I visited a specialist builder of semiconductor handlers that sells through dealers. They need a rotary picker cylinder: a flat, air-driven spindle that picks a package by vacuum, lifts it, turns it and sets it down. They expect to take about 600 a year.

**Row.** Units hang side by side at 8 mm pitch for packages up to 1.5 g. Packages up to 19 g and 20 mm square use every fourth place, with no holders between.

**Motion.** 10 mm lift at 300 mm/s and 180° at 900°/s. The tip must repeat within 0.1 mm and 0.1°. Dealers set each end angle on site, by ±5°. Duty is one pick every 2 s, 16 hours a day.

**Room.** At most 60 mm front to back and 110 mm high over the fittings, not counting spindle and tubes. At most 85 g with one holder. With any holder, the lowered tip must reach 30 mm below the rail.

**Rail.** 35 mm high, behind the unit. It has two M3 screws 14 mm apart, between two 2 mm dowels 26 mm apart. The lower dowel is 4.4 mm above the rail's lower edge.

**Supply.** Dry air at 2 to 5 bar in 3.2 mm tubes, and vacuum 60 kPa below atmosphere at an M3 port. One 24 V input, 40 mA at most, must report "spindle up" and ignore the neighbours. There is no other electric supply.

**Holders.** Four nozzle holders come with each unit, one of them fitted. Nozzles change by hand, without tools. One holder must reach the bottom of a pocket 2 mm wide and 1.8 mm deep.

**Cleanliness.** No lubricant on the shaft where it leaves the body. A package's static charge must drain to the rail.

**Cost.** The dealers' margin leaves about 350 euros of works cost, holders included.

---

## What an 8 mm slice has to do

The pitch rules everything. I make the body 7.8 mm thick, which leaves 0.2 mm between neighbours. A 6 mm cylinder bore then has 0.9 mm of wall, and an M7 plug thread 0.4 mm.

The hard case is 2 bar:

- **Lift:** piston area less the 2.97 mm rod is 21.3 mm², so 4.3 N. Seals take about 1.9 N (estimate, to be tested). Yoke, spindle and a 19 g package weigh about 42 g, or 0.4 N. About 2 N is left to accelerate them.
- **Turn:** 28.3 mm² × 0.2 MPa × 1.95 mm = 11.0 mN m, against about 6 of friction (estimate). A 19 g package 20 mm square has 1.3 × 10⁻⁶ kg m². Reaching 900°/s within 20° takes 0.45 mN m.

A 5 mm bore would give only 7.7 mN m of turn against much the same friction. The bores stay at 6 mm.

At 5 bar the lift presses down with 14.1 N and the turn stalls at 27.6 mN m. These size the parts.

## Where the two drives go

| Choice | Taken | Alternative, and why it loses |
|---|---|---|
| Lift cylinder | beside the shaft, 9.8 mm behind it | above the head: its 25.6 mm raises 98.8 mm to 124 mm; the limit is 110 |
| Turning drive | fixed in the head, driving through a ball spline | riding on the lift: moving mass rises from about 23 to 40 g, and two more tubes flex at every stroke |
| Rack and pinion | pinion inside an eye in the rack | pinion beside a round rack: 5.95 + 4.65 − 0.6 = 10.0 mm across |
| End angles | stops on the driven side of the teeth | rack against its end caps: 0.04 mm of tooth play at 1.95 mm radius is 1.2° |
| Body | aluminium, about 11.3 cm³, 31 g | steel: 89 g, over the whole mass limit |

## Lifting from the side without binding

The piston rod pulls on a yoke that carries the shaft. Pressing at 14.1 N, 9.8 mm off line, makes 138 N mm. Bush and spline nut stand 41 mm apart when lowered, so each takes 3.4 N.

The lower guide is a dry acetal bush, loaded to 0.07 MPa. The ball spline is the only upper guide. The length of shaft that passes the bush never enters the greased swivel seals, because those travel with the shaft. So no greased seal wipes the exposed shaft.

Urethane bumpers end the stroke. The lower one sits on a screwed cap under the cylinder's line. The hole it closes also lets the tools and the piston in.

## Half a turn in 6.13 mm

The pinion has 13 teeth of module 0.3, so half a turn needs π × 1.95 = 6.13 mm of rack. The eye is 12.4 mm long and leaves 0.8 mm past each end. That covers meshing in the nearest tooth, plus trimming.

The pinion's square tail drives a dog with a hardened lug. The lug lands on two M1.6 screws, 2 mm off the axis, with 27.6 / 2 = 13.8 N. One screw turn is 0.35 mm, or 10°. Air pressure holds the teeth and square to one side, and at the stops the stall torque ends in the dog, short of the spline.

## Vacuum into a turning shaft

The yoke holds the shaft in two 4 × 7 × 2.5 bearings. Between them a lantern sleeve with two lip seals leads the M3 port to a cross hole in the shaft. The hose rises and falls but never twists. The shaft is ground to 3.99 mm and slips through the bearings. Two clips hold it, and a spacer picked by length sets the end play.

## Four holders on one shaft end

Each holder grips a 3.49 mm shank with a collet, closed by a conical nut. The nozzle snaps on a spigot: a wire ring in the nozzle catches a groove, an O-ring seals and a tapered key sets the angle. I estimate a 10 N pull to remove it, to be tested. Blow-off at the full 5 bar would push on the 3.8 mm seal bore with 5.7 N.

- A pad with a 4 mm cup holds 12.6 mm² × 0.06 MPa = 0.75 N, which is 19 g at a safety factor of four.
- The small tips' 1.2 mm mouth holds 0.068 N, or 1.7 g on the same terms.
- The tapered holder ends in a needle 1.8 mm across and 2.05 mm long, for the pocket.

## Cut from bar and plate

At 600 a year I avoid large tools. Even a 15,000 euro die for the body would add 25 euros a unit in the first year, with every bore still to cut. Only the pad needs a mould.

| Pieces | Material | Process and what it asks |
|---|---|---|
| Body, yoke | aluminium 6061-T6 | milled from plate; inside corners of 1.6 mm radius; bores from the edges |
| Lantern, caps, retainer, nozzles, cone | aluminium 6061-T6 | turned; sockets broached, slots milled |
| Shaft, dog, pinion | stainless 420 | turned and milled; pinion hobbed; shaft and pinion hardened and ground, the dog's lug hardened, its square eroded |
| Rod, spline housing, rings, cores, nuts | stainless 303 | turned; flats and slits milled |
| Rack; gland | phosphor bronze | turned; the rack's eye milled, its teeth broached |
| Pistons | brass C360 | turned; the rack pistons' slots milled |
| Bearing plate | stainless 304 | laser cut |
| Spring rings | spring steel 301 | bent wire, stress relieved |
| Bush, tips | acetal, conductive grade | turned; the square tips' sides milled |
| Pad | nitrile, conductive grade | moulded |

Bought: four ball bearings, a size 2 ball spline, seven lip seals, thirteen O-rings, five barb nipples, clips, pins, screws, nuts, bumpers, magnet and switch.

## Tubes on the narrow edges

No fitting may stand on the broad faces. The two lift tubes leave at the rear, above the rail. The two turn tubes leave at the top, and vacuum at the front of the yoke. The switch lies in a bore over the lift cylinder. It closes at 2.8 mT and opens at 2.2. I estimate 4.3 mT from its own magnet and 1.2 from raised neighbours.

## Assembly and service

1. Fit dowels and bush. Pass the piston and gland up through the cap's hole, and pin the gland.
2. Slide in the loaded yoke, then the spline with its housing and dog.
3. Pass the shaft up from below; fit clips and lock the housing.
4. Fit the lower pinion bearing and the rack. Drop in the pinion with the rack centred and the lug at mid-swing, then fit the upper bearing and retainer, and lock the dog.
5. Screw the rod to the yoke while stroking, now that both guides hold the shaft. Fit the round cap.
6. Fit rack pistons, end caps, nipples and switch. Set the end angles under pressure.
7. Bond the stop ring at the shaft's shoulder, clamp the holder and snap on its nozzle.

With the holder and clips off and the housing's screw slack, the shaft draws out downwards.

## Check against the brief

| Target | Verdict |
|---|---|
| 8 mm pitch | met: 7.8 mm body and yoke, 7.6 mm slim holders. The wide holder has to rise past a lowered idle unit, where its 11 mm nuts would overlap a 7 mm stop ring on the idle shaft by up to 1 mm. The ring is therefore 4.6 mm: 5.5 + 2.3 = 7.8 mm passes at any height. A 20 mm package sweeps 28.3 mm, within the 32 mm of four places |
| 1.5 g and 19 g packages | holding force met at rest: 1.7 g and 19 g at a safety factor of four. Not in an unthrottled lift: even at 2 bar, 2 N on 42 g gives 48 m/s², and 19 g then needs 1.1 N of the pad's 0.75 N. The host's exhaust throttles must keep loaded starts below 15 m/s², where 19 g needs 0.47 N, to be tested. Missed at the uncushioned stops: from 900°/s, 19 g carries 0.16 mJ, which the pad's grip of about 0.75 N × 0.5 × 2 mm = 0.75 mN m (estimate) takes 12° to stop; from 300 mm/s, the lower bumper's 0.7 mm means 64 m/s², or 1.4 N on a package still in the air. Both drives need cushions |
| 10 mm, 180° | met |
| 300 mm/s, 900°/s | to be tested; lift air passes the 1.2 mm passage at 7.5 m/s |
| 0.1 mm at the tip | sideways missed, with 0.13 mm of free play: bush clearance gives ±0.036 mm, and the pinion's 0.01 mm slip fit, which lets the spline swing, adds ±0.028. That fit must be closed or preloaded, and the nozzle must not rock on its key. In height missed as free play, about 0.11 mm and 0.18 at most; before release, a spring preload in the swivel must take it up. Its force, the drag it adds to the turn, and the lower bumper's give from 2 to 5 bar have to be worked out |
| 0.1° | to be tested, at the shaft and at the nozzle. At the stop screws 0.1° is only 0.0035 mm, so the pinion's fit counts here too. A straight key with 0.03 mm of clearance would allow ±0.2° there, so key and notch taper by 20° a side, and pushing the nozzle home closes the gap. With both widths 0.01 mm off, the flanks meet 0.01 / tan 20° = 0.027 mm higher or lower; the nozzle's face stands 0.03 mm clear of its seat, so the flanks still meet first. On its one key the nozzle can tilt, by 0.04 mm at the tip and 0.08 at most. The tapered holder's needle ends 13.2 mm below the seat instead of 9.2, which makes it 0.06 mm and 0.08 × 13.2 / 9.2 = 0.11 at most; height and tilt there are to be tested |
| ±5° setting | met: about 10° after meshing in the nearest tooth |
| 60 × 110 mm | met: 52.7 × 98.8 mm |
| 85 g | met: 73 g; the three spares add 16 g |
| 30 mm reach | met: 36.3 mm with the shortest holder |
| Rail, tubes, vacuum port | met; the rear fittings clear the rail by 0.9 mm |
| "Up" signal | to be tested in a full row |
| Nozzle change by hand | no tool needed; the pull, and the grip between neighbours, to be tested |
| 2 × 1.8 mm pocket | met on size: needle 1.8 × 2.05 mm; with 0.1 mm a side, entry without touching is to be tested. The nozzle's tilt on its key can take 0.06 mm of that, and at its most, 0.11 mm, all of it. With the spindle's ±0.064 mm even 0.06 is too much: the needle must be thinner |
| Dry exposed shaft | no greased seal rubs there; creep of grease down from the swivel to be tested |
| Static drain | to be tested; nozzle and body seats stay free of anodising, as do the notches, whose flanks bear on the keys |
| Duty | to be tested: 28,800 picks a day on seals, bush, teeth and stops |
| 350 euros | not costed, which must be done before release; bar and plate stock, shared nozzles and tips, and plain stop screws serve it |

The model doesn't yet include the swivel's spring preload, the cushions, the closer pinion fit or the thinner needle, all due before release.

Still open: the tip has no spring, so the host's pressure sets the landing force, about 4 N at 2 bar and up to 14 N at 5. The buyer has to say what a package bears; if that is less than the landing force, the tip needs a spring. The swivel's lips face outwards to hold vacuum, so they may leak during blow-off; how much is to be tested at the host's pressure. The yoke has only 0.4 mm of wall beside its bearings, which 138 N mm stresses to about 4 MPa.

design.py (build123d, millimetres) builds the pieces and their assembly, and ends with product, the parts list, where each made piece names the folder of its shop programs. Its other words: bodies: what moves as one, the first standing still; joins: how the copies of a body hold; joints: a tree, each at 0 in the pose drawn; stops: copies that meet at the end of a range; loops: pins that close a linkage; couples: gears, screws, belts and cables; cables: drawn only; order: each copy with the way it comes from, and how far; show: about six seconds of the product at work; stands: false if it is held, hung or bolted down; mounted: what a wall, door or bench holds; part_of: the larger machine; yearly: how many are made in a year; spec: the ratings, loads, sizes and flows of such a product; turn: leaves its place by turning; drives: what moves each axis; tools: tool points with their payload. Part 1 of 2:

FILE: design.py
"""A flat pneumatic lift-and-turn vacuum spindle with four one-touch nozzle holders."""
from math import cos, pi, radians, sin, tan

from build123d import *


# ---- Axes
STROKE = 10
SWING = 180
POSE = -15
UNDERSIDE = 40.7  # of the body, over the floor; heights named *_Z count from it, on the shaft's axis

# ---- Threads, fits, seals
FINE = 0.5  # pitch of plugs and holders
PITCH = {1.6: 0.35, 2: 0.4, 3: 0.5}
RELIEF = 1.1  # width of a thread's undercut
LEAD, EDGE = 0.3, 0.15  # lead-in chamfer, edge break
BORE = 6  # both cylinders and the pinion's bearing seats
PISTON_D = BORE - 0.05
PLUG_THREAD, PLUG_RELIEF_D, PLUG_RUN = 7, 6.3, 0.8  # M7 x 0.5, whose core the seals pass untouched
SEAL_LEAD_D, SEAL_LEAD_ANGLE = 6.35, 30  # the seals' lead-ins at the cylinders' mouths; the turning cylinder's are cones
CORD, SEAL_W = 1, 1.3  # O-ring 4.2 x 1 in the 6 mm bores
BORE_SEAL_ID, STATIC_GROOVE_D = 4.2, 4.4
FINE_CORD, FINE_SEAL_W, FACE_GAP = 0.8, 1.1, 0.65  # the small O-rings
U_CUP_W, U_CUP_H, U_CUP_FLARE, U_GROOVE_W = 1, 1.4, 0.1, 1.6  # every seal that moves is a greased lip seal, 4 x 6 or 3 x 5
U_GROOVE_D, FLANGE_D = BORE - 2 * U_CUP_W, 5.7  # on the pistons; air reaches the lips past the flange

# ---- Body
WIDTH, HEIGHT, THICK = 49.3, 91.2, 7.8
FRONT_X, REAR_X = 4, -22
LIFT_X = -9.8
CORNER_R, INSIDE_R, FRONT_CHAMFER = 0.25, 1.6, 0.2
FLOOR_Z, MOUTH_Z, CEILING_Z = 12, 30.1, 74.3  # the window for yoke and spline
SPINE_X, PILLAR_X = -14.6, -5.6
POST_X, POST_FRONT_X, POST_Z = 4.3, 8.3, 68.3  # carries the turn's two stop screws
HEAD_Z, HEAD_X, RACK_Z = 76.6, -REAR_X, 81.6  # the turning head
ROOF_Z, ROUGH_BORE, REAM_SHORT = 55.7, 5.8, 0.5  # blind end of the lift cylinder
PLUG_DEPTH = {"round cap": 5.2, "end cap": 3.5, "retainer": 2.4}
LEDGE_D = 5.3  # under the pinion's lower bearing
DOWEL_D, DOWEL_L, DOWEL_PROUD, DOWEL_SEAT, DOWEL_DRILL = 2, 6, 1.5, 2.03, 1.85  # ISO 2338
DOWELS_Z = (4.4, 30.4)  # mounting face: two 2 mm dowels at 26, the upper
MOUNTS_Z, MOUNT_DEPTH = (10.4, 24.4), 4.5  # and two M3 at 14, for a rail or slider 35 high, over which the fittings stand
PORT, PORT_DEPTH, PASSAGE_D = 3, 3.5, 1.2  # M3 ports for 3.2 mm tube
LIFT_PORTS_Z, TURN_PORTS_X = (38.5, 54.9), (-15.1, 15.1)
SWITCH_D, SWITCH_L, SWITCH_Z, SWITCH_SEAT, SWITCH_SCREW_X = 3, 14, 59.7, 3.1, -18
SMALL_SCREW, SMALL_CLEAR, SMALL_DEPTH, SMALL_NUT_AF, SMALL_NUT_H = 1.6, 1.8, 3.8, 3.2, 1.3  # M1.6
STOP_SCREWS, STOP_SCREW_L = [(-2, 72.9), (2, 70.3)], 8  # y, z of the home stop and the far one; a turn of either trims its end by 10 degrees
SET_SCREW, SET_SCREW_L = 2, 2  # M2 x 2

# ---- Shaft and guide
SHAFT_D, SHOULDER_Z = 4, -15.3
SHAFT_GROUND_D = SHAFT_D - 0.01  # a slip fit in the swivel's bearings: nothing is pressed through the balls
SHAFT_BORE, SHAFT_TOP = 1.8, 41.8
SHANK_D, SHANK_L = 3.49, 6.2  # the end that the collets grip
CLIP_Z, CLIP_T, CLIP_D, CLIP_PLAY = 12.4, 0.6, 3.2, 0.05  # DIN 6799 grooves under and over the yoke
FLAT_DEPTH, FLAT_L, FLAT_Z = 0.3, 2.6, 38  # for the spline housing's set screw
SPLINE_ROOM_D, SPLINE_ROOM_L = 2.3, STROKE + 2
SHAFT_PLUG_SEAT, SHAFT_PLUG_L = 2.05, 4
BUSH_SEAT, BUSH_D, BUSH_BORE, BUSH_L = 6, 6.06, 4.09, 11.5  # pressed in, the bore closes to 4.03
BUSH_PIN_X, BUSH_PIN_Z, BUSH_GROOVE_D = -3.6, 8.3, 5.15  # a cross pin keeps the bush from creeping out
COLLAR_D, COLLAR_H, STEP_D, STEP_H = 7, 0.6, 5.6, 0.45
RING_D, RING_T = 4.6, 0.7  # at 8 mm pitch, a neighbour's wide holder passes it
RING_BORE = 3.55

# ---- Lift cylinder
ROD_D, GLAND_BORE = 2.97, 3
ROD_THREAD, ROD_TAP, STUD_L, STUD_RELIEF_D = 2, 4.7, 3.5, 1.4
FOOT_D, FOOT_H, FOOT_AF = 4.8, 1.8, 4
GLAND_L, GLAND_RIM_D = 8, 6.4
MOUTH_DEPTH = 2.9  # the cylinder's mouth is wider, so that the seals pass the pin's hole untouched
LIFT_LEAD_Z = MOUTH_Z + 2.6  # centre of the seals' lead-in behind the mouth, a ball seat that meets the bore at 19 degrees
PIN_GROOVE_D, PIN_GROOVE_W, PIN_GROOVE_Z = 4.55, 2.15, 0.7
GLAND_PIN = (LIFT_X - 3.3, MOUTH_Z + PIN_GROOVE_Z + DOWEL_D / 2)
CROSS_PINS = [GLAND_PIN, (BUSH_PIN_X, BUSH_PIN_Z)]
GLAND_SEAL_Z, ROD_SEAL_Z, ROD_GROOVE_D = 3.6, 5.6, GLAND_BORE + 2 * U_CUP_W
PISTON_Z, PISTON_H, PISTON_BOSS_D, PISTON_BOSS_H = 38.8, 6.2, 4.4, 0.5
PISTON_LAND_Z = (2.6, 3.8)  # between its two seals, which lie back to back
BUMPER_D, BUMPER_T, BUMPER_SINK = 4, 1, 0.3
MAGNET_D, MAGNET_T, MAGNET_SEAT = 3, 1.5, 3.05
CAP_D, CAP_H, CAP_NECK_D, CAP_NECK_H = 7, 1.6, 6.8, 0.5
CAP_THREAD_L, CAP_STEM_D = 4.5, 5.8
SOCKET_AF, SOCKET_DEPTH, SOCKET_DRILL = 3, 2, 2.4  # for a 3 mm hex key

# ---- Yoke and vacuum swivel
BEARING_W = 2.5  # MR74ZZ and MR63ZZ
SWIVEL_D = 7
YOKE_Z, YOKE_LEDGE, YOKE_LEDGE_D = 13.6, 0.6, 6.2
NOSE_X, BARREL_X, ARM_X, ARM_H, ARM_HOLE = 9.6, -4.8, -13.2, 4, 2.4
LANTERN_D, LANTERN_BORE, LANTERN_L, LANTERN_RECESS = SWIVEL_D - 0.03, 4.1, 11, 0.2
LANTERN_SEAL_ID, LANTERN_SEAL_Z, LANTERN_GROOVE_D = 5.5, 0.6, 5.7
SWIVEL_SEAL_Z, SWIVEL_GROOVE_D = 2.4, SHAFT_D + 2 * U_CUP_W
CHAMBER_W, CHAMBER_D, GALLERY_D = 1.6, 4.8, 6.2
LANTERN_Z = YOKE_Z + YOKE_LEDGE + BEARING_W
VACUUM_Z = LANTERN_Z + LANTERN_L / 2
YOKE_TOP = LANTERN_Z + LANTERN_L + BEARING_W
YOKE_H = YOKE_TOP - YOKE_Z
ROD_Z = YOKE_Z + ARM_H
ROD_L = PISTON_Z - ROD_Z
ROD_SCREW_HEAD = 2  # ISO 4762 M2
CAP_TOP = YOKE_Z - ROD_SCREW_HEAD - BUMPER_T + BUMPER_SINK
HUB_D, SPACER_BORE = 4.9, 4.05  # what bears on an inner ring
SPACER_L = YOKE_Z + YOKE_LEDGE - CLIP_Z - CLIP_T
UPPER_CLIP_Z = YOKE_TOP + SPACER_L
PLATE_T, PLATE_CLEAR_D = 0.91, 5.9
PLATE_SCREWS = [(7.3, y) for y in (-1.7, 1.7)]

# ---- Ball spline and swing stop
SPLINE_D, SPLINE_L, SPLINE_FLAT, SPLINE_FLAT_L, TRACK_R = 2, 26, 0.2, 4.5, 0.3  # size 2 ball spline, its shaft ordered with a flat
SPLINE_NUT_D, SPLINE_NUT_L, SPLINE_NUT_Z, SPLINE_PLAY = 6, 8.5, 42, 0.02
HOUSING_D, HOUSING_Z, HOUSING_PLAY = 7.6, 35, 0.02
HOUSING_H = SPLINE_NUT_Z + SPLINE_NUT_L - HOUSING_Z
DOG_D, DOG_Z, DOG_H, DOG_PILOT_L, DOG_SQUARE, DOG_SQUARE_L = 7.6, 61.2, 12.8, 4.5, 2, 3
DOG_SCREWS_Z = (2.8, 6.5)  # on the spline shaft's flat and on the pinion's square
LUG_W, LUG_H = 4.4, 4.8

# ---- Turning drive
MODULE, TEETH, SHIFT = 0.3, 13, 0.25
PRESSURE_ANGLE, BACKLASH = 20, 0.02
PITCH_R = MODULE * TEETH / 2
TOOTH_PITCH = pi * MODULE
RACK_LINE = PITCH_R + SHIFT * MODULE
TIP_D, ROOT_D = 2 * (RACK_LINE + MODULE), 2 * (RACK_LINE - 1.25 * MODULE)
RACK_PER_DEGREE = -pi * PITCH_R / 180
FACE_W, PINION_SPAN, PINION_SHOULDER_D, PINION_BORE = 6.4, 7.6, 3.7, 3  # the bore of its bearings and of the dog
JOURNAL_D = PINION_BORE - 0.01  # a slip fit: nothing is pressed through the balls, and the pinion lifts out
TAIL_D, TAIL_AF, TAIL_L = 2.7, DOG_SQUARE - 0.02, 2.8  # the square that drives the dog
TAIL_ROOT = RACK_Z - (DOG_Z + DOG_H - DOG_PILOT_L)
TAIL_END = TAIL_ROOT + TAIL_L
RACK_L, RACK_GAPS = 18.4, 12
EYE_L, EYE_BACK, EYE_R, EYE_CORNER_R = 12.4, RACK_LINE + 1.25 * MODULE, 1.6, 0.6  # leaves 0.8 of travel past each stop, for the nearest tooth and the trim
LAND_L = (RACK_L - EYE_L) / 2
CROWN_H, CROWN_SLOT, CROWN_RELIEF = 1, 0.6, 1  # the rack's pistons
END_CAP_D, END_CAP_H = 7.6, WIDTH / 2 - HEAD_X
END_CAP_THREAD_L, END_CAP_SEAL_Z, END_CAP_L = 3.3, 4.5, 6.3
LOWER_BEARING_Z, UPPER_BEARING_Z = RACK_Z - PINION_SPAN / 2 - BEARING_W, RACK_Z + PINION_SPAN / 2
RETAINER_H, RETAINER_NOSE_D, RETAINER_NOSE_H, RETAINER_RECESS_D, RETAINER_RECESS = PLUG_DEPTH["retainer"] + PLUG_RUN, 6.4, 1, 5, 0.3
SLOT_W, SLOT_DEPTH = 0.8, 0.9
NIPPLE_AF, NIPPLE_HEX_H, NIPPLE_THREAD_L, BARB_D, BARB_L, TUBE_D = 4.5, 2.2, 3, 2.4, 3.8, 3.2

# ---- Holders; heights count from the nozzle's top face
SLIM_D, SLIM_AF, SLIM_FLATS = 7.6, 7, 6.6
WIDE_D, WIDE_AF, WIDE_FLATS = 11, 10, 9
HOLDER_THREAD, NECK_AF, NECK_D = 6, 5, 5.5  # M6 x 0.5
COLLET_BORE, COLLET_TIP_D, COLLET_D, COLLET_ANGLE = 3.5, 4.8, 5.4, 12
COLLET_DEPTH = SHANK_L - RING_T + FACE_GAP
COLLET_PLAIN, NUT_PLAIN, SLIT_W, SLIT_L = 3, 2.45, 1.6, 5
CORE_BORE, SHANK_SEAL_ID = 1.5, 2
SLIM_SOCKET, WIDE_SOCKET, SOCKET_L, SPIGOT_PLAY = 4.5, 8.5, 2.9, 0.02
SPIGOT_L, SPIGOT_LEAD, SPIGOT_SEAL_ID, LIP_D, LIP_L, SEAL_BORE, SEAL_BORE_L = 2.85, 0.8, 2.5, 3.7, 0.5, 3.8, 4.55
FLANK_ANGLE, LEAD_ANGLE = 25, 30  # from the axis: a nozzle goes on and off with some 10 N, and neither way locks when dry
WIRE, WIRE_GAP = 0.3, 1.2  # the ring's gap is wide enough for it to close and pass the socket
WIRE_H = {SLIM_SOCKET: WIRE, WIDE_SOCKET: 0.7}  # the wide ring is taller than its windows, so its groove keeps it in and centred
RING_GROOVE_H = {SLIM_SOCKET: 0.5, WIDE_SOCKET: 0.8}
WIRE_SINK, WIRE_FREE, WIRE_ROOM, WIRE_PRELOAD = 0.12, 0.05, 0.32, 6  # the wire's crest lies under the groove's flat wall; preload in degrees
LATCH, TAPER_LATCH, WINDOW_W, WINDOW_Y = 1.5, 1.3, 0.5, 1.55
KEY_W, KEY_L, KEY_ANGLE, NOTCH_L, NOTCH_R = 1.9, 1, 20, 1.4, 0.4  # width at the seat; key and notch taper alike
SEAT_GAP = 0.03  # the nozzle's face stands clear of its seat, so that the key's flanks close first
NOZZLE_L, NOZZLE_FLAT_L = 7, 3
KEY_NUT_H, KEY_NUT_RIM, LOCK_NUT_H, TALL_NUT_H, SLEEVE_H = 2.7, 0.35, 2, 3.2, 7
SLEEVE_GROOVES_Z, SLEEVE_GROOVE_W, SLEEVE_GROOVE_D = (4.05, 5.55), 0.5, 7.3
INDEX_D, INDEX_DEPTH = 2.4, 0.3
TIP_SEAT, TIP_SHANK_D, TIP_SHANK_L, TIP_BORE, TIP_MOUTH = 2, 2.05, 2.3, 0.75, 1.2
TIP_GRIP, TIP_BARB_Z, TIP_BARB_D, TIP_ROOM_D = 1.8, 1.85, 2.12, 2.3
TIP_AF, TIP_L, TIP_EDGE = 1.7, 2.2, 0.1
STEM_D, STEM_L, PAD_D, PAD_H = 3, 2.15, 5, 1.4
PAD_SEAT_D, PAD_SEAT_L, PAD_HOLE, PAD_CUP_D, PAD_CUP = 2.9, 2, 1.3, 4, 0.5
PAD_BEAD_D, PAD_BEAD_L, PAD_GROOVE_D = 3.3, 0.8, 3.4
TAPER_SOCKET_L, TAPER_GROOVE_D, TAPER_GROOVE_Z, TAPER_GROOVE_W = 4.6, 7, 3.25, 0.8
CONE_L, CONE_START, CONE_END_D, CONE_GROOVE_Z, CONE_GROOVE_W = 4.5, 3.3, 5.6, 0.75, 1
CONE_SEAT_D, CONE_SPIGOT_D, CONE_SPIGOT_L, CONE_SEAT_L = 5, 4.96, 1.9, 2.1
NEEDLE_NECK_D, NEEDLE_NECK_L, NEEDLE_COLLAR_D, NEEDLE_COLLAR_L, NEEDLE_D, NEEDLE_L = 3.2, 0.45, 3.6, 1.6, 1.8, 2.05

# Collet nuts: diameter, height, number of flats, across them, their length, their lower rim, how far the collet stands out
NUTS = {"fitted": (SLIM_D, 4.9, 6, SLIM_AF, 4, 0.45, 0.3), "short": (SLIM_D, 5.5, 6, SLIM_AF, 4.5, 0.5, 0),
        "wide": (WIDE_D, 5.5, 4, WIDE_AF, 4.5, 0.5, 0.15), "taper": (SLIM_D, 5.5, 4, SLIM_AF, 4, 0.75, 0.1)}
NUT_EDGE = {"fitted": EDGE, "short": 0.3, "wide": EDGE, "taper": 0.25}
# Cores: height, the nozzle's bore, depth of its latch, height of the key and lock nuts
CORES = {"fitted": (13.7, SLIM_SOCKET, LATCH, SLEEVE_H), "short": (11.1, SLIM_SOCKET, LATCH, KEY_NUT_H + LOCK_NUT_H),
         "wide": (11.15, WIDE_SOCKET, LATCH, KEY_NUT_H + LOCK_NUT_H), "taper": (9.3, SLIM_SOCKET, TAPER_LATCH, TALL_NUT_H)}
NUT_Z = {kind: CORES[kind][0] - NUTS[kind][6] - NUTS[kind][1] for kind in NUTS}
FITTED_Z = SHOULDER_Z - RING_T - CORES["fitted"][0]
SPARES = {"wide": (-23.4, 11.4, 0), "short": (22, 11.2, 0), "taper": (41.6, 13.2, -90)}  # x, height over the floor, turn
NUT_TURN, WIDE_LOCK_TURN = {"fitted": 30, "short": 30, "wide": 11, "taper": 45}, 22

ON_BASE = (Align.CENTER, Align.CENTER, Align.MIN)
UP, DOWN, FORWARD, BACK, NEAR, FAR = (0, 0, 1), (0, 0, -1), (1, 0, 0), (-1, 0, 0), (0, -1, 0), (0, 1, 0)


# ---- Sketches and cutters that several pieces use
def half_section(*corners):
    """The half section of a round piece, from its corners as (diameter, z)."""
    with BuildSketch(Plane.XZ) as sketch:
        with BuildLine():
            Polyline(*[(d / 2, z) for d, z in corners], close=True)
        make_face()
    return sketch.sketch


def band(inner, outer, z, width):
    """The half section of a groove or plain ring, from z upward."""
    return half_section((inner, z), (outer, z), (outer, z + width), (inner, z + width))


def hole(at, into, *steps, lead=0, point=False):
    """A stepped hole from a face: steps are (diameter, depth); it may have a lead-in and end in the drill's point."""
    corners, top = [(0, 0), (steps[0][0] + 2 * lead, 0)] if lead else [(0, 0)], lead
    for d, depth in steps:
        corners += [(d, top), (d, depth)]
        top = depth
    with BuildPart() as cutter:
        revolve(half_section(*corners, (0, top + point * steps[-1][0] / 2 / tan(radians(59)))), Axis.Z)
    return Plane(at, z_dir=into) * cutter.part


def tap_drill(d):
    return d - PITCH.get(d, FINE)


def drill_depth(d, depth):
    """The tap drill goes about two pitches past a blind thread."""
    return round(depth + 2 * PITCH[d], 1)


def tapped(at, into, d, depth):
    return hole(at, into, (d, depth), (tap_drill(d), drill_depth(d, depth)), lead=EDGE, point=True)


def core_depth(plug):
    """The round cap's tap drill goes on into the lift cylinder's mouth."""
    return MOUTH_Z + MOUTH_DEPTH if plug == "round cap" else PLUG_DEPTH[plug] + PLUG_RUN


def plug_thread(at, into, plug):
    """The thread's core ends in the drill's point; the retainer has a flat seat instead."""
    return hole(at, into, (PLUG_THREAD, PLUG_DEPTH[plug]), (tap_drill(PLUG_THREAD), core_depth(plug)), point=plug != "retainer")


def seal_lead_depths():
    """Where the lead-in behind an end cap's thread begins, on the tap drill's point, and where its cone meets the axis."""
    mouth = core_depth("end cap") + (tap_drill(PLUG_THREAD) - SEAL_LEAD_D) / 2 / tan(radians(59))
    return mouth, mouth + SEAL_LEAD_D / 2 / tan(radians(SEAL_LEAD_ANGLE))


def seal_lead(at, into):
    """The cone that leads the seals from an end cap's thread into the bore."""
    mouth, tip = seal_lead_depths()
    with BuildPart() as cutter:
        revolve(half_section((0, mouth), (SEAL_LEAD_D, mouth), (0, tip)), Axis.Z)
    return Plane(at, z_dir=into) * cutter.part


def flats(count, across, turn=0):
    """What the spanner flats take away; unturned, one of them faces -y."""
    with BuildSketch() as sketch:
        with PolarLocations(across / 2, count, turn - 90):
            Rectangle(across / 4, across * 1.2, align=(Align.MIN, Align.CENTER))
    return sketch.sketch


def hex_socket(z, into):
    """A broached socket with its drilled chip room."""
    with BuildPart() as cutter:
        with BuildSketch(Plane((0, 0, z), x_dir=FORWARD, z_dir=into)):
            RegularPolygon(SOCKET_AF / 2, 6, major_radius=False)
        extrude(amount=SOCKET_DEPTH)
        add(hole((0, 0, z), into, (SOCKET_AF, SOCKET_DRILL), point=True))
    return cutter.part


# ---- Body
def body_outline():
    with BuildSketch(Plane.XZ) as sketch:
        with BuildLine():
            Polyline((REAR_X, 0), (FRONT_X, 0), (FRONT_X, FLOOR_Z), (SPINE_X, FLOOR_Z), (SPINE_X, MOUTH_Z), (PILLAR_X, MOUTH_Z), (PILLAR_X, CEILING_Z),
                     (POST_X, CEILING_Z), (POST_X, POST_Z), (POST_FRONT_X, POST_Z), (POST_FRONT_X, HEAD_Z), (HEAD_X, HEAD_Z), (HEAD_X, HEIGHT), (REAR_X, HEIGHT), close=True)
        make_face()
        inside = [(SPINE_X, FLOOR_Z), (SPINE_X, MOUTH_Z), (PILLAR_X, CEILING_Z), (POST_X, CEILING_Z), (POST_FRONT_X, HEAD_Z)]
        corners = sketch.vertices()
        hollow = [v for v in corners if (round(v.X, 3), round(v.Y, 3)) in inside]
        fillet([v for v in corners if v not in hollow], CORNER_R)
        fillet([v for v in sketch.vertices() if (round(v.X, 3), round(v.Y, 3)) in inside], INSIDE_R)
    return sketch.sketch


def make_body():
    with BuildPart() as body:
        extrude(body_outline(), THICK / 2, both=True)
        # Chamfers on the lower block's front edge, and the guide's seat
        with BuildSketch():
            with Locations((FRONT_X, 0)), GridLocations(0, THICK, 1, 2):
                RegularPolygon(FRONT_CHAMFER, 4)
        extrude(amount=FLOOR_Z, mode=Mode.SUBTRACT)
        add(hole((0, 0, 0), UP, (BUSH_SEAT, FLOOR_Z), lead=LEAD), mode=Mode.SUBTRACT)
        # Lift cylinder, reamed through the round cap's hole; cross pins for the gland and the bush
        add([plug_thread((LIFT_X, 0, 0), UP, "round cap"), hole((LIFT_X, 0, 0), UP, (BORE, ROOF_Z - REAM_SHORT), (ROUGH_BORE, ROOF_Z))], mode=Mode.SUBTRACT)
        with Locations((LIFT_X, 0, LIFT_LEAD_Z)):
            Sphere(SEAL_LEAD_D / 2, mode=Mode.SUBTRACT)
        add([hole((x, -THICK / 2, z), FAR, (DOWEL_SEAT, THICK), lead=EDGE) for x, z in CROSS_PINS], mode=Mode.SUBTRACT)
        # Turning cylinder across the head, and the pinion's seats
        add([plug_thread((side * HEAD_X, 0, RACK_Z), (-side, 0, 0), "end cap") for side in (-1, 1)], mode=Mode.SUBTRACT)
        add(hole((-HEAD_X, 0, RACK_Z), FORWARD, (BORE, 2 * HEAD_X)), mode=Mode.SUBTRACT)
        add([seal_lead((side * HEAD_X, 0, RACK_Z), (-side, 0, 0)) for side in (-1, 1)], mode=Mode.SUBTRACT)
        add([plug_thread((0, 0, HEIGHT), DOWN, "retainer"), hole((0, 0, HEIGHT), DOWN, (BORE, HEIGHT - LOWER_BEARING_Z), (LEDGE_D, HEIGHT - CEILING_Z))], mode=Mode.SUBTRACT)
        # Threads for the stop screws
        add([hole((POST_FRONT_X, y, z), BACK, (SMALL_SCREW, POST_FRONT_X - LUG_W / 2)) for y, z in STOP_SCREWS], mode=Mode.SUBTRACT)
        # Air ports and their passages
        for at, into, depth in [((REAR_X, 0, z), FORWARD, LIFT_X - REAR_X) for z in LIFT_PORTS_Z] + [((x, 0, HEIGHT), DOWN, HEIGHT - RACK_Z) for x in TURN_PORTS_X]:
            add([tapped(at, into, PORT, PORT_DEPTH), hole(at, into, (PASSAGE_D, depth))], mode=Mode.SUBTRACT)
        # Mounting face
        seat = DOWEL_L - DOWEL_PROUD
        add([hole((REAR_X, 0, z), FORWARD, (DOWEL_SEAT, seat), (DOWEL_DRILL, seat + REAM_SHORT), lead=EDGE, point=True) for z in DOWELS_Z], mode=Mode.SUBTRACT)
        add([tapped((REAR_X, 0, z), FORWARD, PORT, MOUNT_DEPTH) for z in MOUNTS_Z], mode=Mode.SUBTRACT)
        # Switch bore over the cylinder, with its set screw
        add(hole((REAR_X, 0, SWITCH_Z), FORWARD, (SWITCH_SEAT, SWITCH_L), lead=EDGE), mode=Mode.SUBTRACT)
        add(hole((SWITCH_SCREW_X, -THICK / 2, SWITCH_Z), FAR, (SET_SCREW, THICK / 2), lead=EDGE), mode=Mode.SUBTRACT)
    return body.part


def make_guide_bush():
    """Dry-running bush; its flange is the stepped collar. The ball spline is the shaft's only other guide, so the two cannot bind."""
    low = -COLLAR_H - STEP_H
    with BuildPart() as bush:
        revolve(half_section((BUSH_BORE + 2 * EDGE, low), (STEP_D, low), (STEP_D, -COLLAR_H), (COLLAR_D, -COLLAR_H), (COLLAR_D, 0), (BUSH_D, 0), (BUSH_D, BUSH_L - LEAD),
                             (BUSH_D - LEAD, BUSH_L), (BUSH_BORE + 2 * EDGE, BUSH_L), (BUSH_BORE, BUSH_L - EDGE), (BUSH_BORE, low + EDGE)), Axis.Z)
        revolve(band(BUSH_GROOVE_D, COLLAR_D, BUSH_PIN_Z - PIN_GROOVE_W / 2, PIN_GROOVE_W), Axis.Z, mode=Mode.SUBTRACT)
    return bush.part


# ---- Lift cylinder
def make_round_cap():
    """Closes the cylinder's line bore and carries the lower bumper; backed out a little, it lengthens the stroke."""
    with BuildPart() as cap:
        revolve(half_section((0, -CAP_H), (CAP_D - 2 * LEAD, -CAP_H), (CAP_D, LEAD - CAP_H), (CAP_D, -CAP_NECK_H - EDGE), (CAP_NECK_D, -CAP_NECK_H), (CAP_NECK_D, 0),
                             (PLUG_THREAD, 0), (PLUG_THREAD, CAP_THREAD_L - LEAD), (PLUG_RELIEF_D, CAP_THREAD_L), (CAP_STEM_D, CAP_THREAD_L), (CAP_STEM_D, CAP_TOP - LEAD),
                             (CAP_STEM_D - 2 * LEAD, CAP_TOP), (0, CAP_TOP)), Axis.Z)
        revolve(band(PLUG_RELIEF_D, 2 * CAP_D, 0, RELIEF), Axis.Z, mode=Mode.SUBTRACT)
        add([hole((0, 0, CAP_TOP), DOWN, (BUMPER_D, BUMPER_SINK)), hex_socket(-CAP_H, UP)], mode=Mode.SUBTRACT)
    return cap.part


def make_piston_rod():
    """Its foot spreads the screw's pull on the yoke, and has flats to hold it by."""
    top = ROD_L + STUD_L
    with BuildPart() as rod:
        revolve(half_section((0, 0), (FOOT_D, 0), (FOOT_D, FOOT_H), (ROD_D, FOOT_H), (ROD_D, ROD_L - LEAD), (ROD_D - EDGE, ROD_L), (ROD_THREAD, ROD_L),
                             (ROD_THREAD, top - LEAD), (ROD_THREAD - 2 * LEAD, top), (0, top)), Axis.Z)
        extrude(flats(2, FOOT_AF), FOOT_H, mode=Mode.SUBTRACT)
        revolve(band(STUD_RELIEF_D, ROD_D, ROD_L, RELIEF), Axis.Z, mode=Mode.SUBTRACT)
        add(hole((0, 0, 0), UP, (ROD_THREAD, ROD_TAP), (tap_drill(ROD_THREAD), drill_depth(ROD_THREAD, ROD_TAP)), point=True), mode=Mode.SUBTRACT)
    return rod.part


def piston_grooves():
    """Where the lift piston's two seal grooves begin."""
    return PISTON_LAND_Z[0] - U_GROOVE_W, PISTON_LAND_Z[1]


def make_lift_piston():
    low, high = PISTON_LAND_Z
    with BuildPart() as piston:
        revolve(half_section((0, 0), (PISTON_BOSS_D, 0), (PISTON_BOSS_D, PISTON_BOSS_H), (FLANGE_D - 2 * EDGE, PISTON_BOSS_H), (FLANGE_D, PISTON_BOSS_H + EDGE), (FLANGE_D, low),
                             (PISTON_D, low), (PISTON_D, high), (FLANGE_D, high), (FLANGE_D, PISTON_H - LEAD), (FLANGE_D - 2 * LEAD, PISTON_H), (0, PISTON_H)), Axis.Z)
        for z in piston_grooves():
            revolve(band(U_GROOVE_D, BORE, z, U_GROOVE_W), Axis.Z, mode=Mode.SUBTRACT)
        add(hole((0, 0, PISTON_H), DOWN, (BUMPER_D, BUMPER_SINK), (MAGNET_SEAT, BUMPER_SINK + MAGNET_T), (ROD_THREAD, PISTON_H)), mode=Mode.SUBTRACT)
    return piston.part


def make_rod_gland():
    with BuildPart() as gland:
        revolve(half_section((GLAND_BORE + 2 * EDGE, 0), (GLAND_RIM_D - 2 * EDGE, 0), (GLAND_RIM_D, EDGE), (GLAND_RIM_D, PIN_GROOVE_Z), (PISTON_D, PIN_GROOVE_Z),
                             (PISTON_D, GLAND_L - LEAD), (PISTON_D - 2 * LEAD, GLAND_L), (GLAND_BORE + 2 * EDGE, GLAND_L), (GLAND_BORE, GLAND_L - EDGE), (GLAND_BORE, EDGE)), Axis.Z)
        for groove in (band(PIN_GROOVE_D, BORE, PIN_GROOVE_Z, PIN_GROOVE_W), band(STATIC_GROOVE_D, BORE, GLAND_SEAL_Z, SEAL_W), band(0, ROD_GROOVE_D, ROD_SEAL_Z, U_GROOVE_W)):
            revolve(groove, Axis.Z, mode=Mode.SUBTRACT)
    return gland.part


# ---- Yoke and vacuum swivel
def yoke_outline():
    with BuildSketch(Plane.XZ) as sketch:
        with BuildLine():
            Polyline((ARM_X, 0), (NOSE_X, 0), (NOSE_X, YOKE_H), (BARREL_X, YOKE_H), (BARREL_X, ARM_H), (ARM_X, ARM_H), close=True)
        make_face()
        fillet(sketch.vertices().sort_by_distance((BARREL_X, ARM_H))[1:], CORNER_R)
        fillet(sketch.vertices().sort_by_distance((BARREL_X, ARM_H))[0], INSIDE_R)
    return sketch.sketch


def make_yoke():
    port = (NOSE_X, 0, VACUUM_Z - YOKE_Z)  # vacuum port M3 x 0.5
    with BuildPart() as yoke:
        extrude(yoke_outline(), THICK / 2, both=True)
        add(hole((0, 0, YOKE_H), DOWN, (SWIVEL_D, YOKE_H - YOKE_LEDGE), (YOKE_LEDGE_D, YOKE_H), lead=EDGE), mode=Mode.SUBTRACT)
        add([tapped(port, BACK, PORT, PORT_DEPTH), hole(port, BACK, (PASSAGE_D, NOSE_X))], mode=Mode.SUBTRACT)
        add([tapped((x, y, YOKE_H), DOWN, SMALL_SCREW, SMALL_DEPTH) for x, y in PLATE_SCREWS], mode=Mode.SUBTRACT)
        add(hole((LIFT_X, 0, ARM_H), DOWN, (ARM_HOLE, ARM_H)), mode=Mode.SUBTRACT)
    return yoke.part


def lantern_grooves(z, width):
    """Where a pair of the lantern's seal grooves begin."""
    return z, LANTERN_L - z - width


def make_lantern():
    """Spaces the swivel's bearings, carries its seals and leads the vacuum to the shaft."""
    middle = (LANTERN_L - CHAMBER_W) / 2
    with BuildPart() as lantern:
        revolve(band(LANTERN_BORE, LANTERN_D, 0, LANTERN_L), Axis.Z)
        chamfer(lantern.edges().filter_by(GeomType.CIRCLE).group_by(SortBy.RADIUS)[-1], EDGE)
        for groove in (*[band(LANTERN_GROOVE_D, SWIVEL_D, z, FINE_SEAL_W) for z in lantern_grooves(LANTERN_SEAL_Z, FINE_SEAL_W)],
                       *[band(0, SWIVEL_GROOVE_D, z, U_GROOVE_W) for z in lantern_grooves(SWIVEL_SEAL_Z, U_GROOVE_W)],
                       *[band(0, YOKE_LEDGE_D, z, LANTERN_RECESS) for z in (0, LANTERN_L - LANTERN_RECESS)],
                       band(GALLERY_D, SWIVEL_D, middle, CHAMBER_W), band(0, CHAMBER_D, middle, CHAMBER_W)):
            revolve(groove, Axis.Z, mode=Mode.SUBTRACT)
        add(hole((SWIVEL_D / 2, 0, LANTERN_L / 2), BACK, (PASSAGE_D, SWIVEL_D)), mode=Mode.SUBTRACT)
    return lantern.part


def plate_outline():
    with BuildSketch() as sketch:
        with Locations(((BARREL_X + NOSE_X) / 2, 0)):
            RectangleRounded(NOSE_X - BARREL_X, THICK, CORNER_R)
    return sketch.sketch


def make_bearing_plate():
    """Keeps the bearings' outer rings and the lantern in the yoke."""
    with BuildPart() as plate:
        extrude(plate_outline(), PLATE_T)
        Hole(PLATE_CLEAR_D / 2)
        with Locations(*PLATE_SCREWS):
            Hole(SMALL_CLEAR / 2)
    return plate.part


def make_spacer_ring():
    """Sorted by length in steps of 0.02; the upper one is picked to leave the shaft 0.01 to 0.03 of end play between its clips."""
    with BuildPart() as ring:
        revolve(band(SPACER_BORE, HUB_D, 0, SPACER_L), Axis.Z)
    return ring.part


# ---- Shaft
def clip_grooves():
    """Where the two clips' grooves begin; their spare width lies toward the yoke, so each clip bears on its groove's outer wall."""
    return CLIP_Z, UPPER_CLIP_Z - CLIP_PLAY


def make_shaft():
    end = SHOULDER_Z - SHANK_L
    with BuildPart() as shaft:
        revolve(half_section((SHAFT_BORE, end), (SHANK_D - 2 * EDGE, end), (SHANK_D, end + LEAD), (SHANK_D, SHOULDER_Z), (SHAFT_GROUND_D, SHOULDER_Z),
                             (SHAFT_GROUND_D, SHAFT_TOP - 2 * LEAD), (SHAFT_D - 2 * EDGE, SHAFT_TOP), (SHAFT_BORE, SHAFT_TOP)), Axis.Z)
        for z in clip_grooves():
            revolve(band(CLIP_D, SHAFT_D + 1, z, CLIP_T + CLIP_PLAY), Axis.Z, mode=Mode.SUBTRACT)
        add(hole((0, 0, SHAFT_TOP), DOWN, (SPLINE_ROOM_D, SPLINE_ROOM_L), (SHAFT_PLUG_SEAT, SPLINE_ROOM_L + SHAFT_PLUG_L)), mode=Mode.SUBTRACT)
        add(hole((0, -SHAFT_D, VACUUM_Z), FAR, (PASSAGE_D, 2 * SHAFT_D)), mode=Mode.SUBTRACT)
        with Locations((0, FLAT_DEPTH - SHAFT_D / 2, FLAT_Z)):
            Box(SHAFT_D, SHAFT_D, FLAT_L, align=(Align.CENTER, Align.MAX, Align.CENTER), mode=Mode.SUBTRACT)
    return shaft.part


def make_stop_ring():
    with BuildPart() as ring:
        revolve(band(RING_BORE, RING_D, 0, RING_T), Axis.Z)
    return ring.part


# ---- Ball spline and swing stop
def make_spline_housing():
    """Carries the ball spline's nut on the shaft's upper end; with its set screw slack, the shaft draws out of it."""
    with BuildPart() as housing:
        Cylinder(HOUSING_D / 2, HOUSING_H, align=ON_BASE)
        chamfer(housing.edges().filter_by(GeomType.CIRCLE), EDGE)
        add([hole((0, 0, HOUSING_H), DOWN, (SPLINE_NUT_D + HOUSING_PLAY, SPLINE_NUT_L), lead=EDGE),
             hole((0, 0, 0), UP, (SHAFT_D + HOUSING_PLAY, HOUSING_H), lead=LEAD)], mode=Mode.SUBTRACT)
        add(hole((0, -HOUSING_D / 2, FLAT_Z - HOUSING_Z), FAR, (SET_SCREW, HOUSING_D / 2)), mode=Mode.SUBTRACT)
    return housing.part


def lug_outline():
    with BuildSketch() as sketch:
        Circle(LUG_W / 2)
        Rectangle(DOG_D, LUG_W, align=(Align.MIN, Align.CENTER))
    return sketch.sketch


def make_dog():
    """Couples the pinion to the spline shaft. Its lug lands on the stop screws, so the stall torque ends here and the air takes up the play of teeth and square."""
    with BuildPart() as dog:
        Cylinder(DOG_D / 2, DOG_H, align=ON_BASE)
        chamfer(dog.edges().filter_by(GeomType.CIRCLE), EDGE)
        with BuildSketch(Plane.XY.offset(DOG_H)):
            Circle(DOG_D)
            add(lug_outline(), mode=Mode.SUBTRACT)
        extrude(amount=-LUG_H, mode=Mode.SUBTRACT)
        add([hole((0, 0, DOG_H), DOWN, (PINION_BORE, DOG_PILOT_L), lead=LEAD), hole((0, 0, 0), UP, (SPLINE_D + SPLINE_PLAY, DOG_H), lead=LEAD)], mode=Mode.SUBTRACT)
        with BuildSketch(Plane.XY.offset(DOG_H - DOG_PILOT_L)):
            Rectangle(DOG_SQUARE, DOG_SQUARE)
        extrude(amount=-DOG_SQUARE_L, mode=Mode.SUBTRACT)
        add([hole((DOG_D / 2, 0, z), BACK, (SET_SCREW, DOG_D / 2)) for z in DOG_SCREWS_Z], mode=Mode.SUBTRACT)
    return dog.part


# ---- Turning drive
def tooth_gaps():
    """The pinion's involute gaps; a tooth points along +x."""
    alpha = radians(PRESSURE_ANGLE)
    base = PITCH_R * cos(alpha)
    start = (TOOTH_PITCH / 4 - SHIFT * MODULE * tan(alpha) + BACKLASH / 2) / PITCH_R - (tan(alpha) - alpha)
    flank = [(base * (cos(start + t) + t * sin(start + t)), base * (sin(start + t) - t * cos(start + t))) for t in (0, 0.17, 0.34, 0.51, 0.68, 0.85)]
    root = (ROOT_D / 2 * cos(start), ROOT_D / 2 * sin(start))
    with BuildSketch() as gap:
        with BuildLine():
            Line(root, flank[0])
            Spline(*flank)
            mirror(about=Plane.XZ)
            Line(flank[-1], (flank[-1][0], -flank[-1][1]))
            ThreePointArc(root, (ROOT_D / 2, 0), (root[0], -root[1]))
        make_face()
    with BuildSketch() as gaps:
        with PolarLocations(0, TEETH, 180 / TEETH):
            add(gap.sketch)
    return gaps.sketch


def make_pinion():
    face, span, top = FACE_W / 2, PINION_SPAN / 2, PINION_SPAN / 2 + BEARING_W
    with BuildPart() as pinion:
        revolve(half_section((0, top), (JOURNAL_D - 2 * LEAD, top), (JOURNAL_D, top - LEAD), (JOURNAL_D, span), (PINION_SHOULDER_D, span), (PINION_SHOULDER_D, face),
                             (TIP_D, face), (TIP_D, LEAD - face), (TIP_D - 2 * LEAD, -face), (PINION_SHOULDER_D, -face), (PINION_SHOULDER_D, -span), (JOURNAL_D, -span),
                             (JOURNAL_D, LEAD - TAIL_ROOT), (TAIL_D, -TAIL_ROOT), (TAIL_D, LEAD - TAIL_END), (TAIL_D - 2 * LEAD, -TAIL_END), (0, -TAIL_END)), Axis.Z)
        extrude(tooth_gaps(), span, both=True, mode=Mode.SUBTRACT)
        extrude(Plane.XY.offset(-TAIL_END) * flats(4, TAIL_AF), TAIL_L, mode=Mode.SUBTRACT)
    return pinion.part


def eye_outline():
    """The rack's eye: a plain back, and teeth that point to -y."""
    lean, tips = tan(radians(PRESSURE_ANGLE)), RACK_LINE - MODULE
    with BuildSketch(Plane.YZ) as sketch:
        with Locations((tips, 0)):
            Rectangle(tips + EYE_BACK, EYE_L, align=(Align.MAX, Align.CENTER))
        fillet(sketch.vertices().group_by(Axis.X)[0], EYE_R)
        fillet(sketch.vertices().group_by(Axis.X)[-1], EYE_CORNER_R)
        with Locations((RACK_LINE, 0)), GridLocations(0, TOOTH_PITCH, 1, RACK_GAPS):
            Polygon(*[(depth, side * ((TOOTH_PITCH / 2 + BACKLASH) / 2 - depth * lean))
                      for depth, side in ((-MODULE, -1), (1.25 * MODULE, -1), (1.25 * MODULE, 1), (-MODULE, 1))], align=None)
    return sketch.sketch


def make_rack():
    """The pinion stands in its eye: a web on each side joins the two lands, so that the pistons' thrust runs straight through it."""
    with BuildPart() as rack:
        Cylinder(PISTON_D / 2, RACK_L)
        chamfer(rack.edges().filter_by(GeomType.CIRCLE), EDGE)
        add([hole((0, 0, side * RACK_L / 2), (0, 0, -side), (ROD_THREAD, LAND_L)) for side in (-1, 1)], mode=Mode.SUBTRACT)
        extrude(eye_outline(), BORE, both=True, mode=Mode.SUBTRACT)
    return rack.part


def make_rack_piston():
    """Screwed into the rack from its own end of the bore, so that its seal never crosses the pinion's seat; the two are tightened against each other."""
    crown = U_GROOVE_W + CROWN_H
    with BuildPart() as piston:
        revolve(half_section((0, -LAND_L), (ROD_THREAD - 2 * LEAD, -LAND_L), (ROD_THREAD, LEAD - LAND_L), (ROD_THREAD, 0), (U_GROOVE_D, 0), (U_GROOVE_D, U_GROOVE_W),
                             (FLANGE_D, U_GROOVE_W), (FLANGE_D, crown - EDGE), (FLANGE_D - 2 * EDGE, crown), (0, crown)), Axis.Z)
        revolve(band(STUD_RELIEF_D, FLANGE_D, -CROWN_RELIEF, CROWN_RELIEF), Axis.Z, mode=Mode.SUBTRACT)
        with Locations((0, 0, crown - CROWN_SLOT)):
            Box(BORE, SLOT_W, CROWN_SLOT, align=ON_BASE, mode=Mode.SUBTRACT)
    return piston.part


def make_end_cap():
    with BuildPart() as cap:
        revolve(half_section((0, END_CAP_H), (END_CAP_D - 2 * LEAD, END_CAP_H), (END_CAP_D, END_CAP_H - LEAD), (END_CAP_D, 0), (PLUG_THREAD, 0), (PLUG_THREAD, LEAD - END_CAP_THREAD_L),
                             (PLUG_RELIEF_D, -END_CAP_THREAD_L), (PISTON_D, -END_CAP_THREAD_L), (PISTON_D, EDGE - END_CAP_L), (PISTON_D - 2 * EDGE, -END_CAP_L), (0, -END_CAP_L)), Axis.Z)
        for groove in (band(PLUG_RELIEF_D, END_CAP_D, -RELIEF, RELIEF), band(STATIC_GROOVE_D, BORE, -END_CAP_SEAL_Z - SEAL_W, SEAL_W)):
            revolve(groove, Axis.Z, mode=Mode.SUBTRACT)
        add(hex_socket(END_CAP_H, DOWN), mode=Mode.SUBTRACT)
    return cap.part


def make_bearing_retainer():
    """It tightens on its seat in the body, and leaves the pinion's bearings 0.1 of end float."""
    with BuildPart() as retainer:
        revolve(half_section((0, 0), (RETAINER_NOSE_D, 0), (RETAINER_NOSE_D, RETAINER_NOSE_H), (PLUG_THREAD, RETAINER_NOSE_H + LEAD), (PLUG_THREAD, RETAINER_H - LEAD),
                             (PLUG_THREAD - 2 * LEAD, RETAINER_H), (0, RETAINER_H)), Axis.Z)
        add(hole((0, 0, 0), UP, (RETAINER_RECESS_D, RETAINER_RECESS)), mode=Mode.SUBTRACT)
        with Locations((0, 0, RETAINER_H - SLOT_DEPTH)):
            Box(2 * PLUG_THREAD, SLOT_W, SLOT_DEPTH, align=ON_BASE, mode=Mode.SUBTRACT)
    return retainer.part


# ---- Holders
def collet_cone(d):
    """How far under the collet's tip its cone is d across."""
    return (d - COLLET_TIP_D) / 2 / tan(radians(COLLET_ANGLE))


def nut_thread(kind):
    _, height, *_, proud = NUTS[kind]
    return height + proud - NUT_PLAIN


def collet_nut(kind):
    d, height, count, across, flat_l, rim, proud = NUTS[kind]
    mouth, core = COLLET_TIP_D + 2 * proud * tan(radians(COLLET_ANGLE)), tap_drill(HOLDER_THREAD)
    edge = NUT_EDGE[kind]
    with BuildPart() as nut:
        revolve(half_section((HOLDER_THREAD, 0), (d - 2 * edge, 0), (d, edge), (d, height - edge), (d - 2 * edge, height), (mouth, height),
                             (core, height + proud - collet_cone(core)), (core, nut_thread(kind)), (HOLDER_THREAD, nut_thread(kind))), Axis.Z)
        extrude(Plane.XY.offset(rim) * flats(count, across), flat_l, mode=Mode.SUBTRACT)
    return nut.part


def make_collet_nut():
    return collet_nut("fitted")


def make_short_collet_nut():
    return collet_nut("short")


def make_wide_collet_nut():
    return collet_nut("wide")


def make_taper_collet_nut():
    return collet_nut("taper")


def ledge(socket, latch):
    """The height of the nozzle's groove wall that rests on the spring ring."""
    return RING_GROOVE_H[socket] - WINDOW_W - latch


def latch_groove(kind):
    """The spigot's groove for the spring ring, as (diameter, z) from the bead upward; the ring closes on its flank and so draws the nozzle up."""
    _, socket, latch, _ = CORES[kind]
    angle, bead, floor = radians(FLANK_ANGLE), socket - SPIGOT_PLAY, socket - 2 * (WIRE_SINK + WIRE_FREE)
    touch_d = socket - 2 * WIRE_SINK + WIRE * (1 - cos(angle))
    touch_z = ledge(socket, latch) - WIRE_H[socket] + WIRE / 2 * (1 - sin(angle))
    flank = [(d, touch_z + (touch_d - d) / 2 / tan(angle)) for d in (bead, floor)]
    top = flank[1][1] + RING_GROOVE_H[socket]
    return [*flank, (floor, top), (bead, top)]


def core(kind):
    """Collet at the top, thread for the nuts in the middle, and the spigot that the nozzle snaps on."""
    top, socket, _, stack = CORES[kind]
    groove, spigot, lip = latch_groove(kind), socket - SPIGOT_PLAY, -SPIGOT_L - FINE_SEAL_W
    shoulder = [(HOLDER_THREAD, 0)] if spigot > HOLDER_THREAD else [(COLLET_D, 0), (HOLDER_THREAD, LEAD)]
    with BuildPart() as part:
        revolve(half_section((CORE_BORE, lip - LIP_L), (LIP_D - 2 * LEAD, lip - LIP_L), (LIP_D, lip - LIP_L + LEAD), (LIP_D, lip), (SPIGOT_SEAL_ID, lip), (SPIGOT_SEAL_ID, -SPIGOT_L),
                             (spigot - 2 * SPIGOT_LEAD * tan(radians(LEAD_ANGLE)), -SPIGOT_L), (spigot, SPIGOT_LEAD - SPIGOT_L), *groove, (spigot, 0), *shoulder,
                             (HOLDER_THREAD, top - COLLET_PLAIN - LEAD), (COLLET_D, top - COLLET_PLAIN),
                             (COLLET_D, top - collet_cone(COLLET_D)), (COLLET_TIP_D, top), (CORE_BORE, top)), Axis.Z)
        add(hole((0, 0, top), DOWN, (COLLET_BORE, COLLET_DEPTH), lead=EDGE), mode=Mode.SUBTRACT)
        with BuildSketch(Plane.XY.offset(top)):
            with PolarLocations(0, 2, angular_range=180):
                Rectangle(2 * HOLDER_THREAD, SLIT_W)
        extrude(amount=-SLIT_L, mode=Mode.SUBTRACT)
        if kind == "wide":
            revolve(band(COLLET_D, spigot, 0, RELIEF), Axis.Z, mode=Mode.SUBTRACT)
        elif kind == "taper":
            revolve(band(NECK_D, SLIM_D, stack, NUT_Z[kind] - stack), Axis.Z, mode=Mode.SUBTRACT)
        else:
            extrude(Plane.XY.offset(stack) * flats(2, NECK_AF), NUT_Z[kind] - stack, mode=Mode.SUBTRACT)
    return part.part


def make_core():
    return core("fitted")


def make_short_core():
    return core("short")


def make_wide_core():
    return core("wide")


def make_taper_core():
    return core("taper")


def key_bore(d):
    """The key stands clear of the core's thread, and of the wide spigot."""
    return (HOLDER_THREAD if d == SLIM_D else WIDE_SOCKET) + 0.1


def key_flanks(low, high):
    """The corners of the taper that key and notch share, between two heights."""
    return [(side * (KEY_W / 2 + z * tan(radians(KEY_ANGLE))), z) for side, z in ((-1, low), (1, low), (1, high), (-1, high))]


def key_nut(d, height, across, rim=0):
    """The nozzle's seat: screwed along the core it takes up the latch's play, and its key sets the nozzle's angle."""
    with BuildPart() as nut:
        revolve(half_section((HOLDER_THREAD, 0), (key_bore(d), 0), (key_bore(d), -KEY_L), (d, -KEY_L), (d, height), (HOLDER_THREAD, height)), Axis.Z)
        with BuildSketch():
            Rectangle(d, 2 * d, align=(Align.MAX, Align.CENTER))
        extrude(amount=-KEY_L, mode=Mode.SUBTRACT)
        with BuildSketch(Plane.YZ):
            Rectangle(2 * d, KEY_L, align=(Align.CENTER, Align.MAX))
            Polygon(*key_flanks(-2 * KEY_L, KEY_L), align=None, mode=Mode.SUBTRACT)
        extrude(amount=d, mode=Mode.SUBTRACT)
        extrude(flats(4, across, 45), height - rim, mode=Mode.SUBTRACT)
    return nut.part


def make_key_sleeve():
    with BuildPart() as sleeve:
        add(key_nut(SLIM_D, SLEEVE_H, SLIM_AF))
        for z in SLEEVE_GROOVES_Z:
            revolve(band(SLEEVE_GROOVE_D, WIDE_D, z, SLEEVE_GROOVE_W), Axis.Z, mode=Mode.SUBTRACT)
        with Locations(((SLIM_D + INDEX_D) / 2 - INDEX_DEPTH, 0, -KEY_L)):  # the flute shows where the key is
            Cylinder(INDEX_D / 2, SLEEVE_H + KEY_L, align=ON_BASE, mode=Mode.SUBTRACT)
    return sleeve.part


def make_short_key_nut():
    return key_nut(SLIM_D, KEY_NUT_H, SLIM_AF, KEY_NUT_RIM)


def make_wide_key_nut():
    return key_nut(WIDE_D, KEY_NUT_H, WIDE_AF, KEY_NUT_RIM)


def make_taper_key_nut():
    return key_nut(SLIM_D, TALL_NUT_H, SLIM_AF)


def lock_nut(d, across):
    with BuildPart() as nut:
        revolve(band(HOLDER_THREAD, d, 0, LOCK_NUT_H), Axis.Z)
        extrude(flats(4, across, 45), LOCK_NUT_H, mode=Mode.SUBTRACT)
    return nut.part


def make_short_lock_nut():
    return lock_nut(SLIM_D, SLIM_AF)


def make_wide_lock_nut():
    return lock_nut(WIDE_D, WIDE_AF)


def ring_room(socket):
    """The groove in which the spring ring opens over the spigot's bead."""
    return socket + 2 * WIRE_ROOM


def tip_room(top, length):
    """Beyond its seat, the room into which a tip's barb springs; top and length count down from the piece's upper face."""
    return band(0, TIP_ROOM_D, TIP_GRIP - length, length - TIP_GRIP - top)


def coupling(d, socket, latch):
    """What the one-touch coupling takes out of a nozzle: socket, seal bore, groove for the spring ring, two windows and the key's notch."""
    with BuildPart() as cutter:
        add([hole((0, 0, 0), DOWN, (d, SEAT_GAP)), hole((0, 0, 0), DOWN, (socket, SOCKET_L), lead=LEAD), hole((0, 0, -SOCKET_L), DOWN, (SEAL_BORE, SEAL_BORE_L - SOCKET_L), lead=EDGE)])
        revolve(band(0, ring_room(socket), -latch - WINDOW_W, RING_GROOVE_H[socket]), Axis.Z)
        with BuildSketch(Plane.XY.offset(-latch)):
            with GridLocations(0, 2 * WINDOW_Y + d, 1, 2):
                Rectangle(2 * d, d)
        extrude(amount=-WINDOW_W)
        with BuildSketch(Plane.YZ) as notch:
            Polygon(*key_flanks(-NOTCH_L, KEY_L), align=None)
            fillet(notch.vertices().group_by(Axis.Y)[0], NOTCH_R)
        extrude(amount=d)
    return cutter.part

def make_nozzle():
    with BuildPart() as nozzle:
        revolve(half_section((TIP_SEAT, 0), (SLIM_D - 2 * EDGE, 0), (SLIM_D, -EDGE), (SLIM_D, EDGE - NOZZLE_L), (SLIM_D - 2 * EDGE, -NOZZLE_L), (TIP_SEAT, -NOZZLE_L)), Axis.Z)
        add(coupling(SLIM_D, SLIM_SOCKET, LATCH), mode=Mode.SUBTRACT)
        revolve(tip_room(SEAL_BORE_L, NOZZLE_L), Axis.Z, mode=Mode.SUBTRACT)
        extrude(Plane.XY.offset(-NOZZLE_L) * flats(2, SLIM_FLATS), NOZZLE_FLAT_L, mode=Mode.SUBTRACT)
    return nozzle.part


def make_wide_nozzle():
    with BuildPart() as nozzle:
        revolve(band(CORE_BORE, WIDE_D, -NOZZLE_L, NOZZLE_L), Axis.Z)
        chamfer(nozzle.edges().filter_by(GeomType.CIRCLE).group_by(SortBy.RADIUS)[-1], EDGE)
        add([coupling(WIDE_D, WIDE_SOCKET, LATCH), hole((0, 0, -NOZZLE_L), UP, (PAD_SEAT_D, PAD_SEAT_L), lead=LEAD)], mode=Mode.SUBTRACT)
        revolve(band(0, PAD_GROOVE_D, PAD_SEAT_L - NOZZLE_L - PAD_BEAD_L, PAD_BEAD_L), Axis.Z, mode=Mode.SUBTRACT)
        extrude(Plane.XY.offset(-NOZZLE_L) * flats(2, WIDE_FLATS), NOZZLE_FLAT_L, mode=Mode.SUBTRACT)
    return nozzle.part


def make_taper_socket():
    end = -TAPER_SOCKET_L - CONE_SPIGOT_L
    with BuildPart() as socket:
        revolve(half_section((CORE_BORE, 0), (SLIM_D - 2 * EDGE, 0), (SLIM_D, -EDGE), (SLIM_D, -TAPER_SOCKET_L), (CONE_SPIGOT_D, -TAPER_SOCKET_L), (CONE_SPIGOT_D, end + LEAD),
                             (CONE_SPIGOT_D - LEAD, end), (CORE_BORE, end)), Axis.Z)
        revolve(band(TAPER_GROOVE_D, WIDE_D, -TAPER_GROOVE_Z - TAPER_GROOVE_W, TAPER_GROOVE_W), Axis.Z, mode=Mode.SUBTRACT)
        add(coupling(SLIM_D, SLIM_SOCKET, TAPER_LATCH), mode=Mode.SUBTRACT)
    return socket.part


def make_taper_cone():
    with BuildPart() as cone:
        revolve(half_section((TIP_SEAT, 0), (SLIM_D, 0), (SLIM_D, -CONE_START), (CONE_END_D, -CONE_L), (TIP_SEAT, -CONE_L)), Axis.Z)
        revolve(band(TAPER_GROOVE_D, WIDE_D, -CONE_GROOVE_Z - CONE_GROOVE_W, CONE_GROOVE_W), Axis.Z, mode=Mode.SUBTRACT)
        add(hole((0, 0, 0), DOWN, (CONE_SEAT_D, CONE_SEAT_L), lead=LEAD), mode=Mode.SUBTRACT)
        revolve(tip_room(CONE_SEAT_L, CONE_L), Axis.Z, mode=Mode.SUBTRACT)
    return cone.part


def ring_bend(socket):
    """A spring ring's mean radius, and the angle that its wire spans."""
    radius = socket / 2 - WIRE_SINK + WIRE / 2
    return radius, round(360 - WIRE_GAP / radius * 180 / pi)


def spring_ring(socket):
    """Spring-hard wire, stress relieved at 350 C after coiling; its upper crest is at z = 0."""
    radius, angle = ring_bend(socket)
    with BuildPart() as ring:
        with BuildSketch(Plane.XZ.rotated((0, 0, 90 - angle / 2))):
            with Locations((radius, -WIRE_H[socket] / 2)):
                if WIRE_H[socket] > WIRE:
                    SlotOverall(WIRE_H[socket], WIRE, rotation=90)
                else:
                    Circle(WIRE / 2)
        revolve(axis=Axis.Z, revolution_arc=angle)
    return ring.part


def make_spring_ring():
    return spring_ring(SLIM_SOCKET)


def make_wide_spring_ring():
    return spring_ring(WIDE_SOCKET)


TIP_SHANK = [(TIP_BORE, TIP_SHANK_L), (TIP_SHANK_D - 2 * EDGE, TIP_SHANK_L), (TIP_BARB_D, TIP_SHANK_L - LEAD), (TIP_BARB_D, TIP_BARB_Z), (TIP_SHANK_D, TIP_BARB_Z), (TIP_SHANK_D, 0)]


def make_square_tip():
    with BuildPart() as tip:
        Box(TIP_AF, TIP_AF, TIP_L, align=(Align.CENTER, Align.CENTER, Align.MAX))
        chamfer(tip.edges().group_by(Axis.Z)[0], TIP_EDGE)
        revolve(half_section(*TIP_SHANK, (TIP_BORE, 0)), Axis.Z)
        add(hole((0, 0, -TIP_L), UP, (TIP_BORE, TIP_L), lead=(TIP_MOUTH - TIP_BORE) / 2), mode=Mode.SUBTRACT)
    return tip.part


def make_round_tip():
    collar = -NEEDLE_NECK_L - NEEDLE_COLLAR_L
    with BuildPart() as tip:
        revolve(half_section(*TIP_SHANK, (NEEDLE_NECK_D, 0), (NEEDLE_NECK_D, -NEEDLE_NECK_L), (NEEDLE_COLLAR_D, -NEEDLE_NECK_L), (NEEDLE_COLLAR_D, collar),
                             (NEEDLE_D, collar), (NEEDLE_D, collar - NEEDLE_L), (TIP_BORE, collar - NEEDLE_L)), Axis.Z)
        add(hole((0, 0, collar - NEEDLE_L), UP, (TIP_BORE, NEEDLE_L), lead=(TIP_MOUTH - TIP_BORE) / 2), mode=Mode.SUBTRACT)
    return tip.part
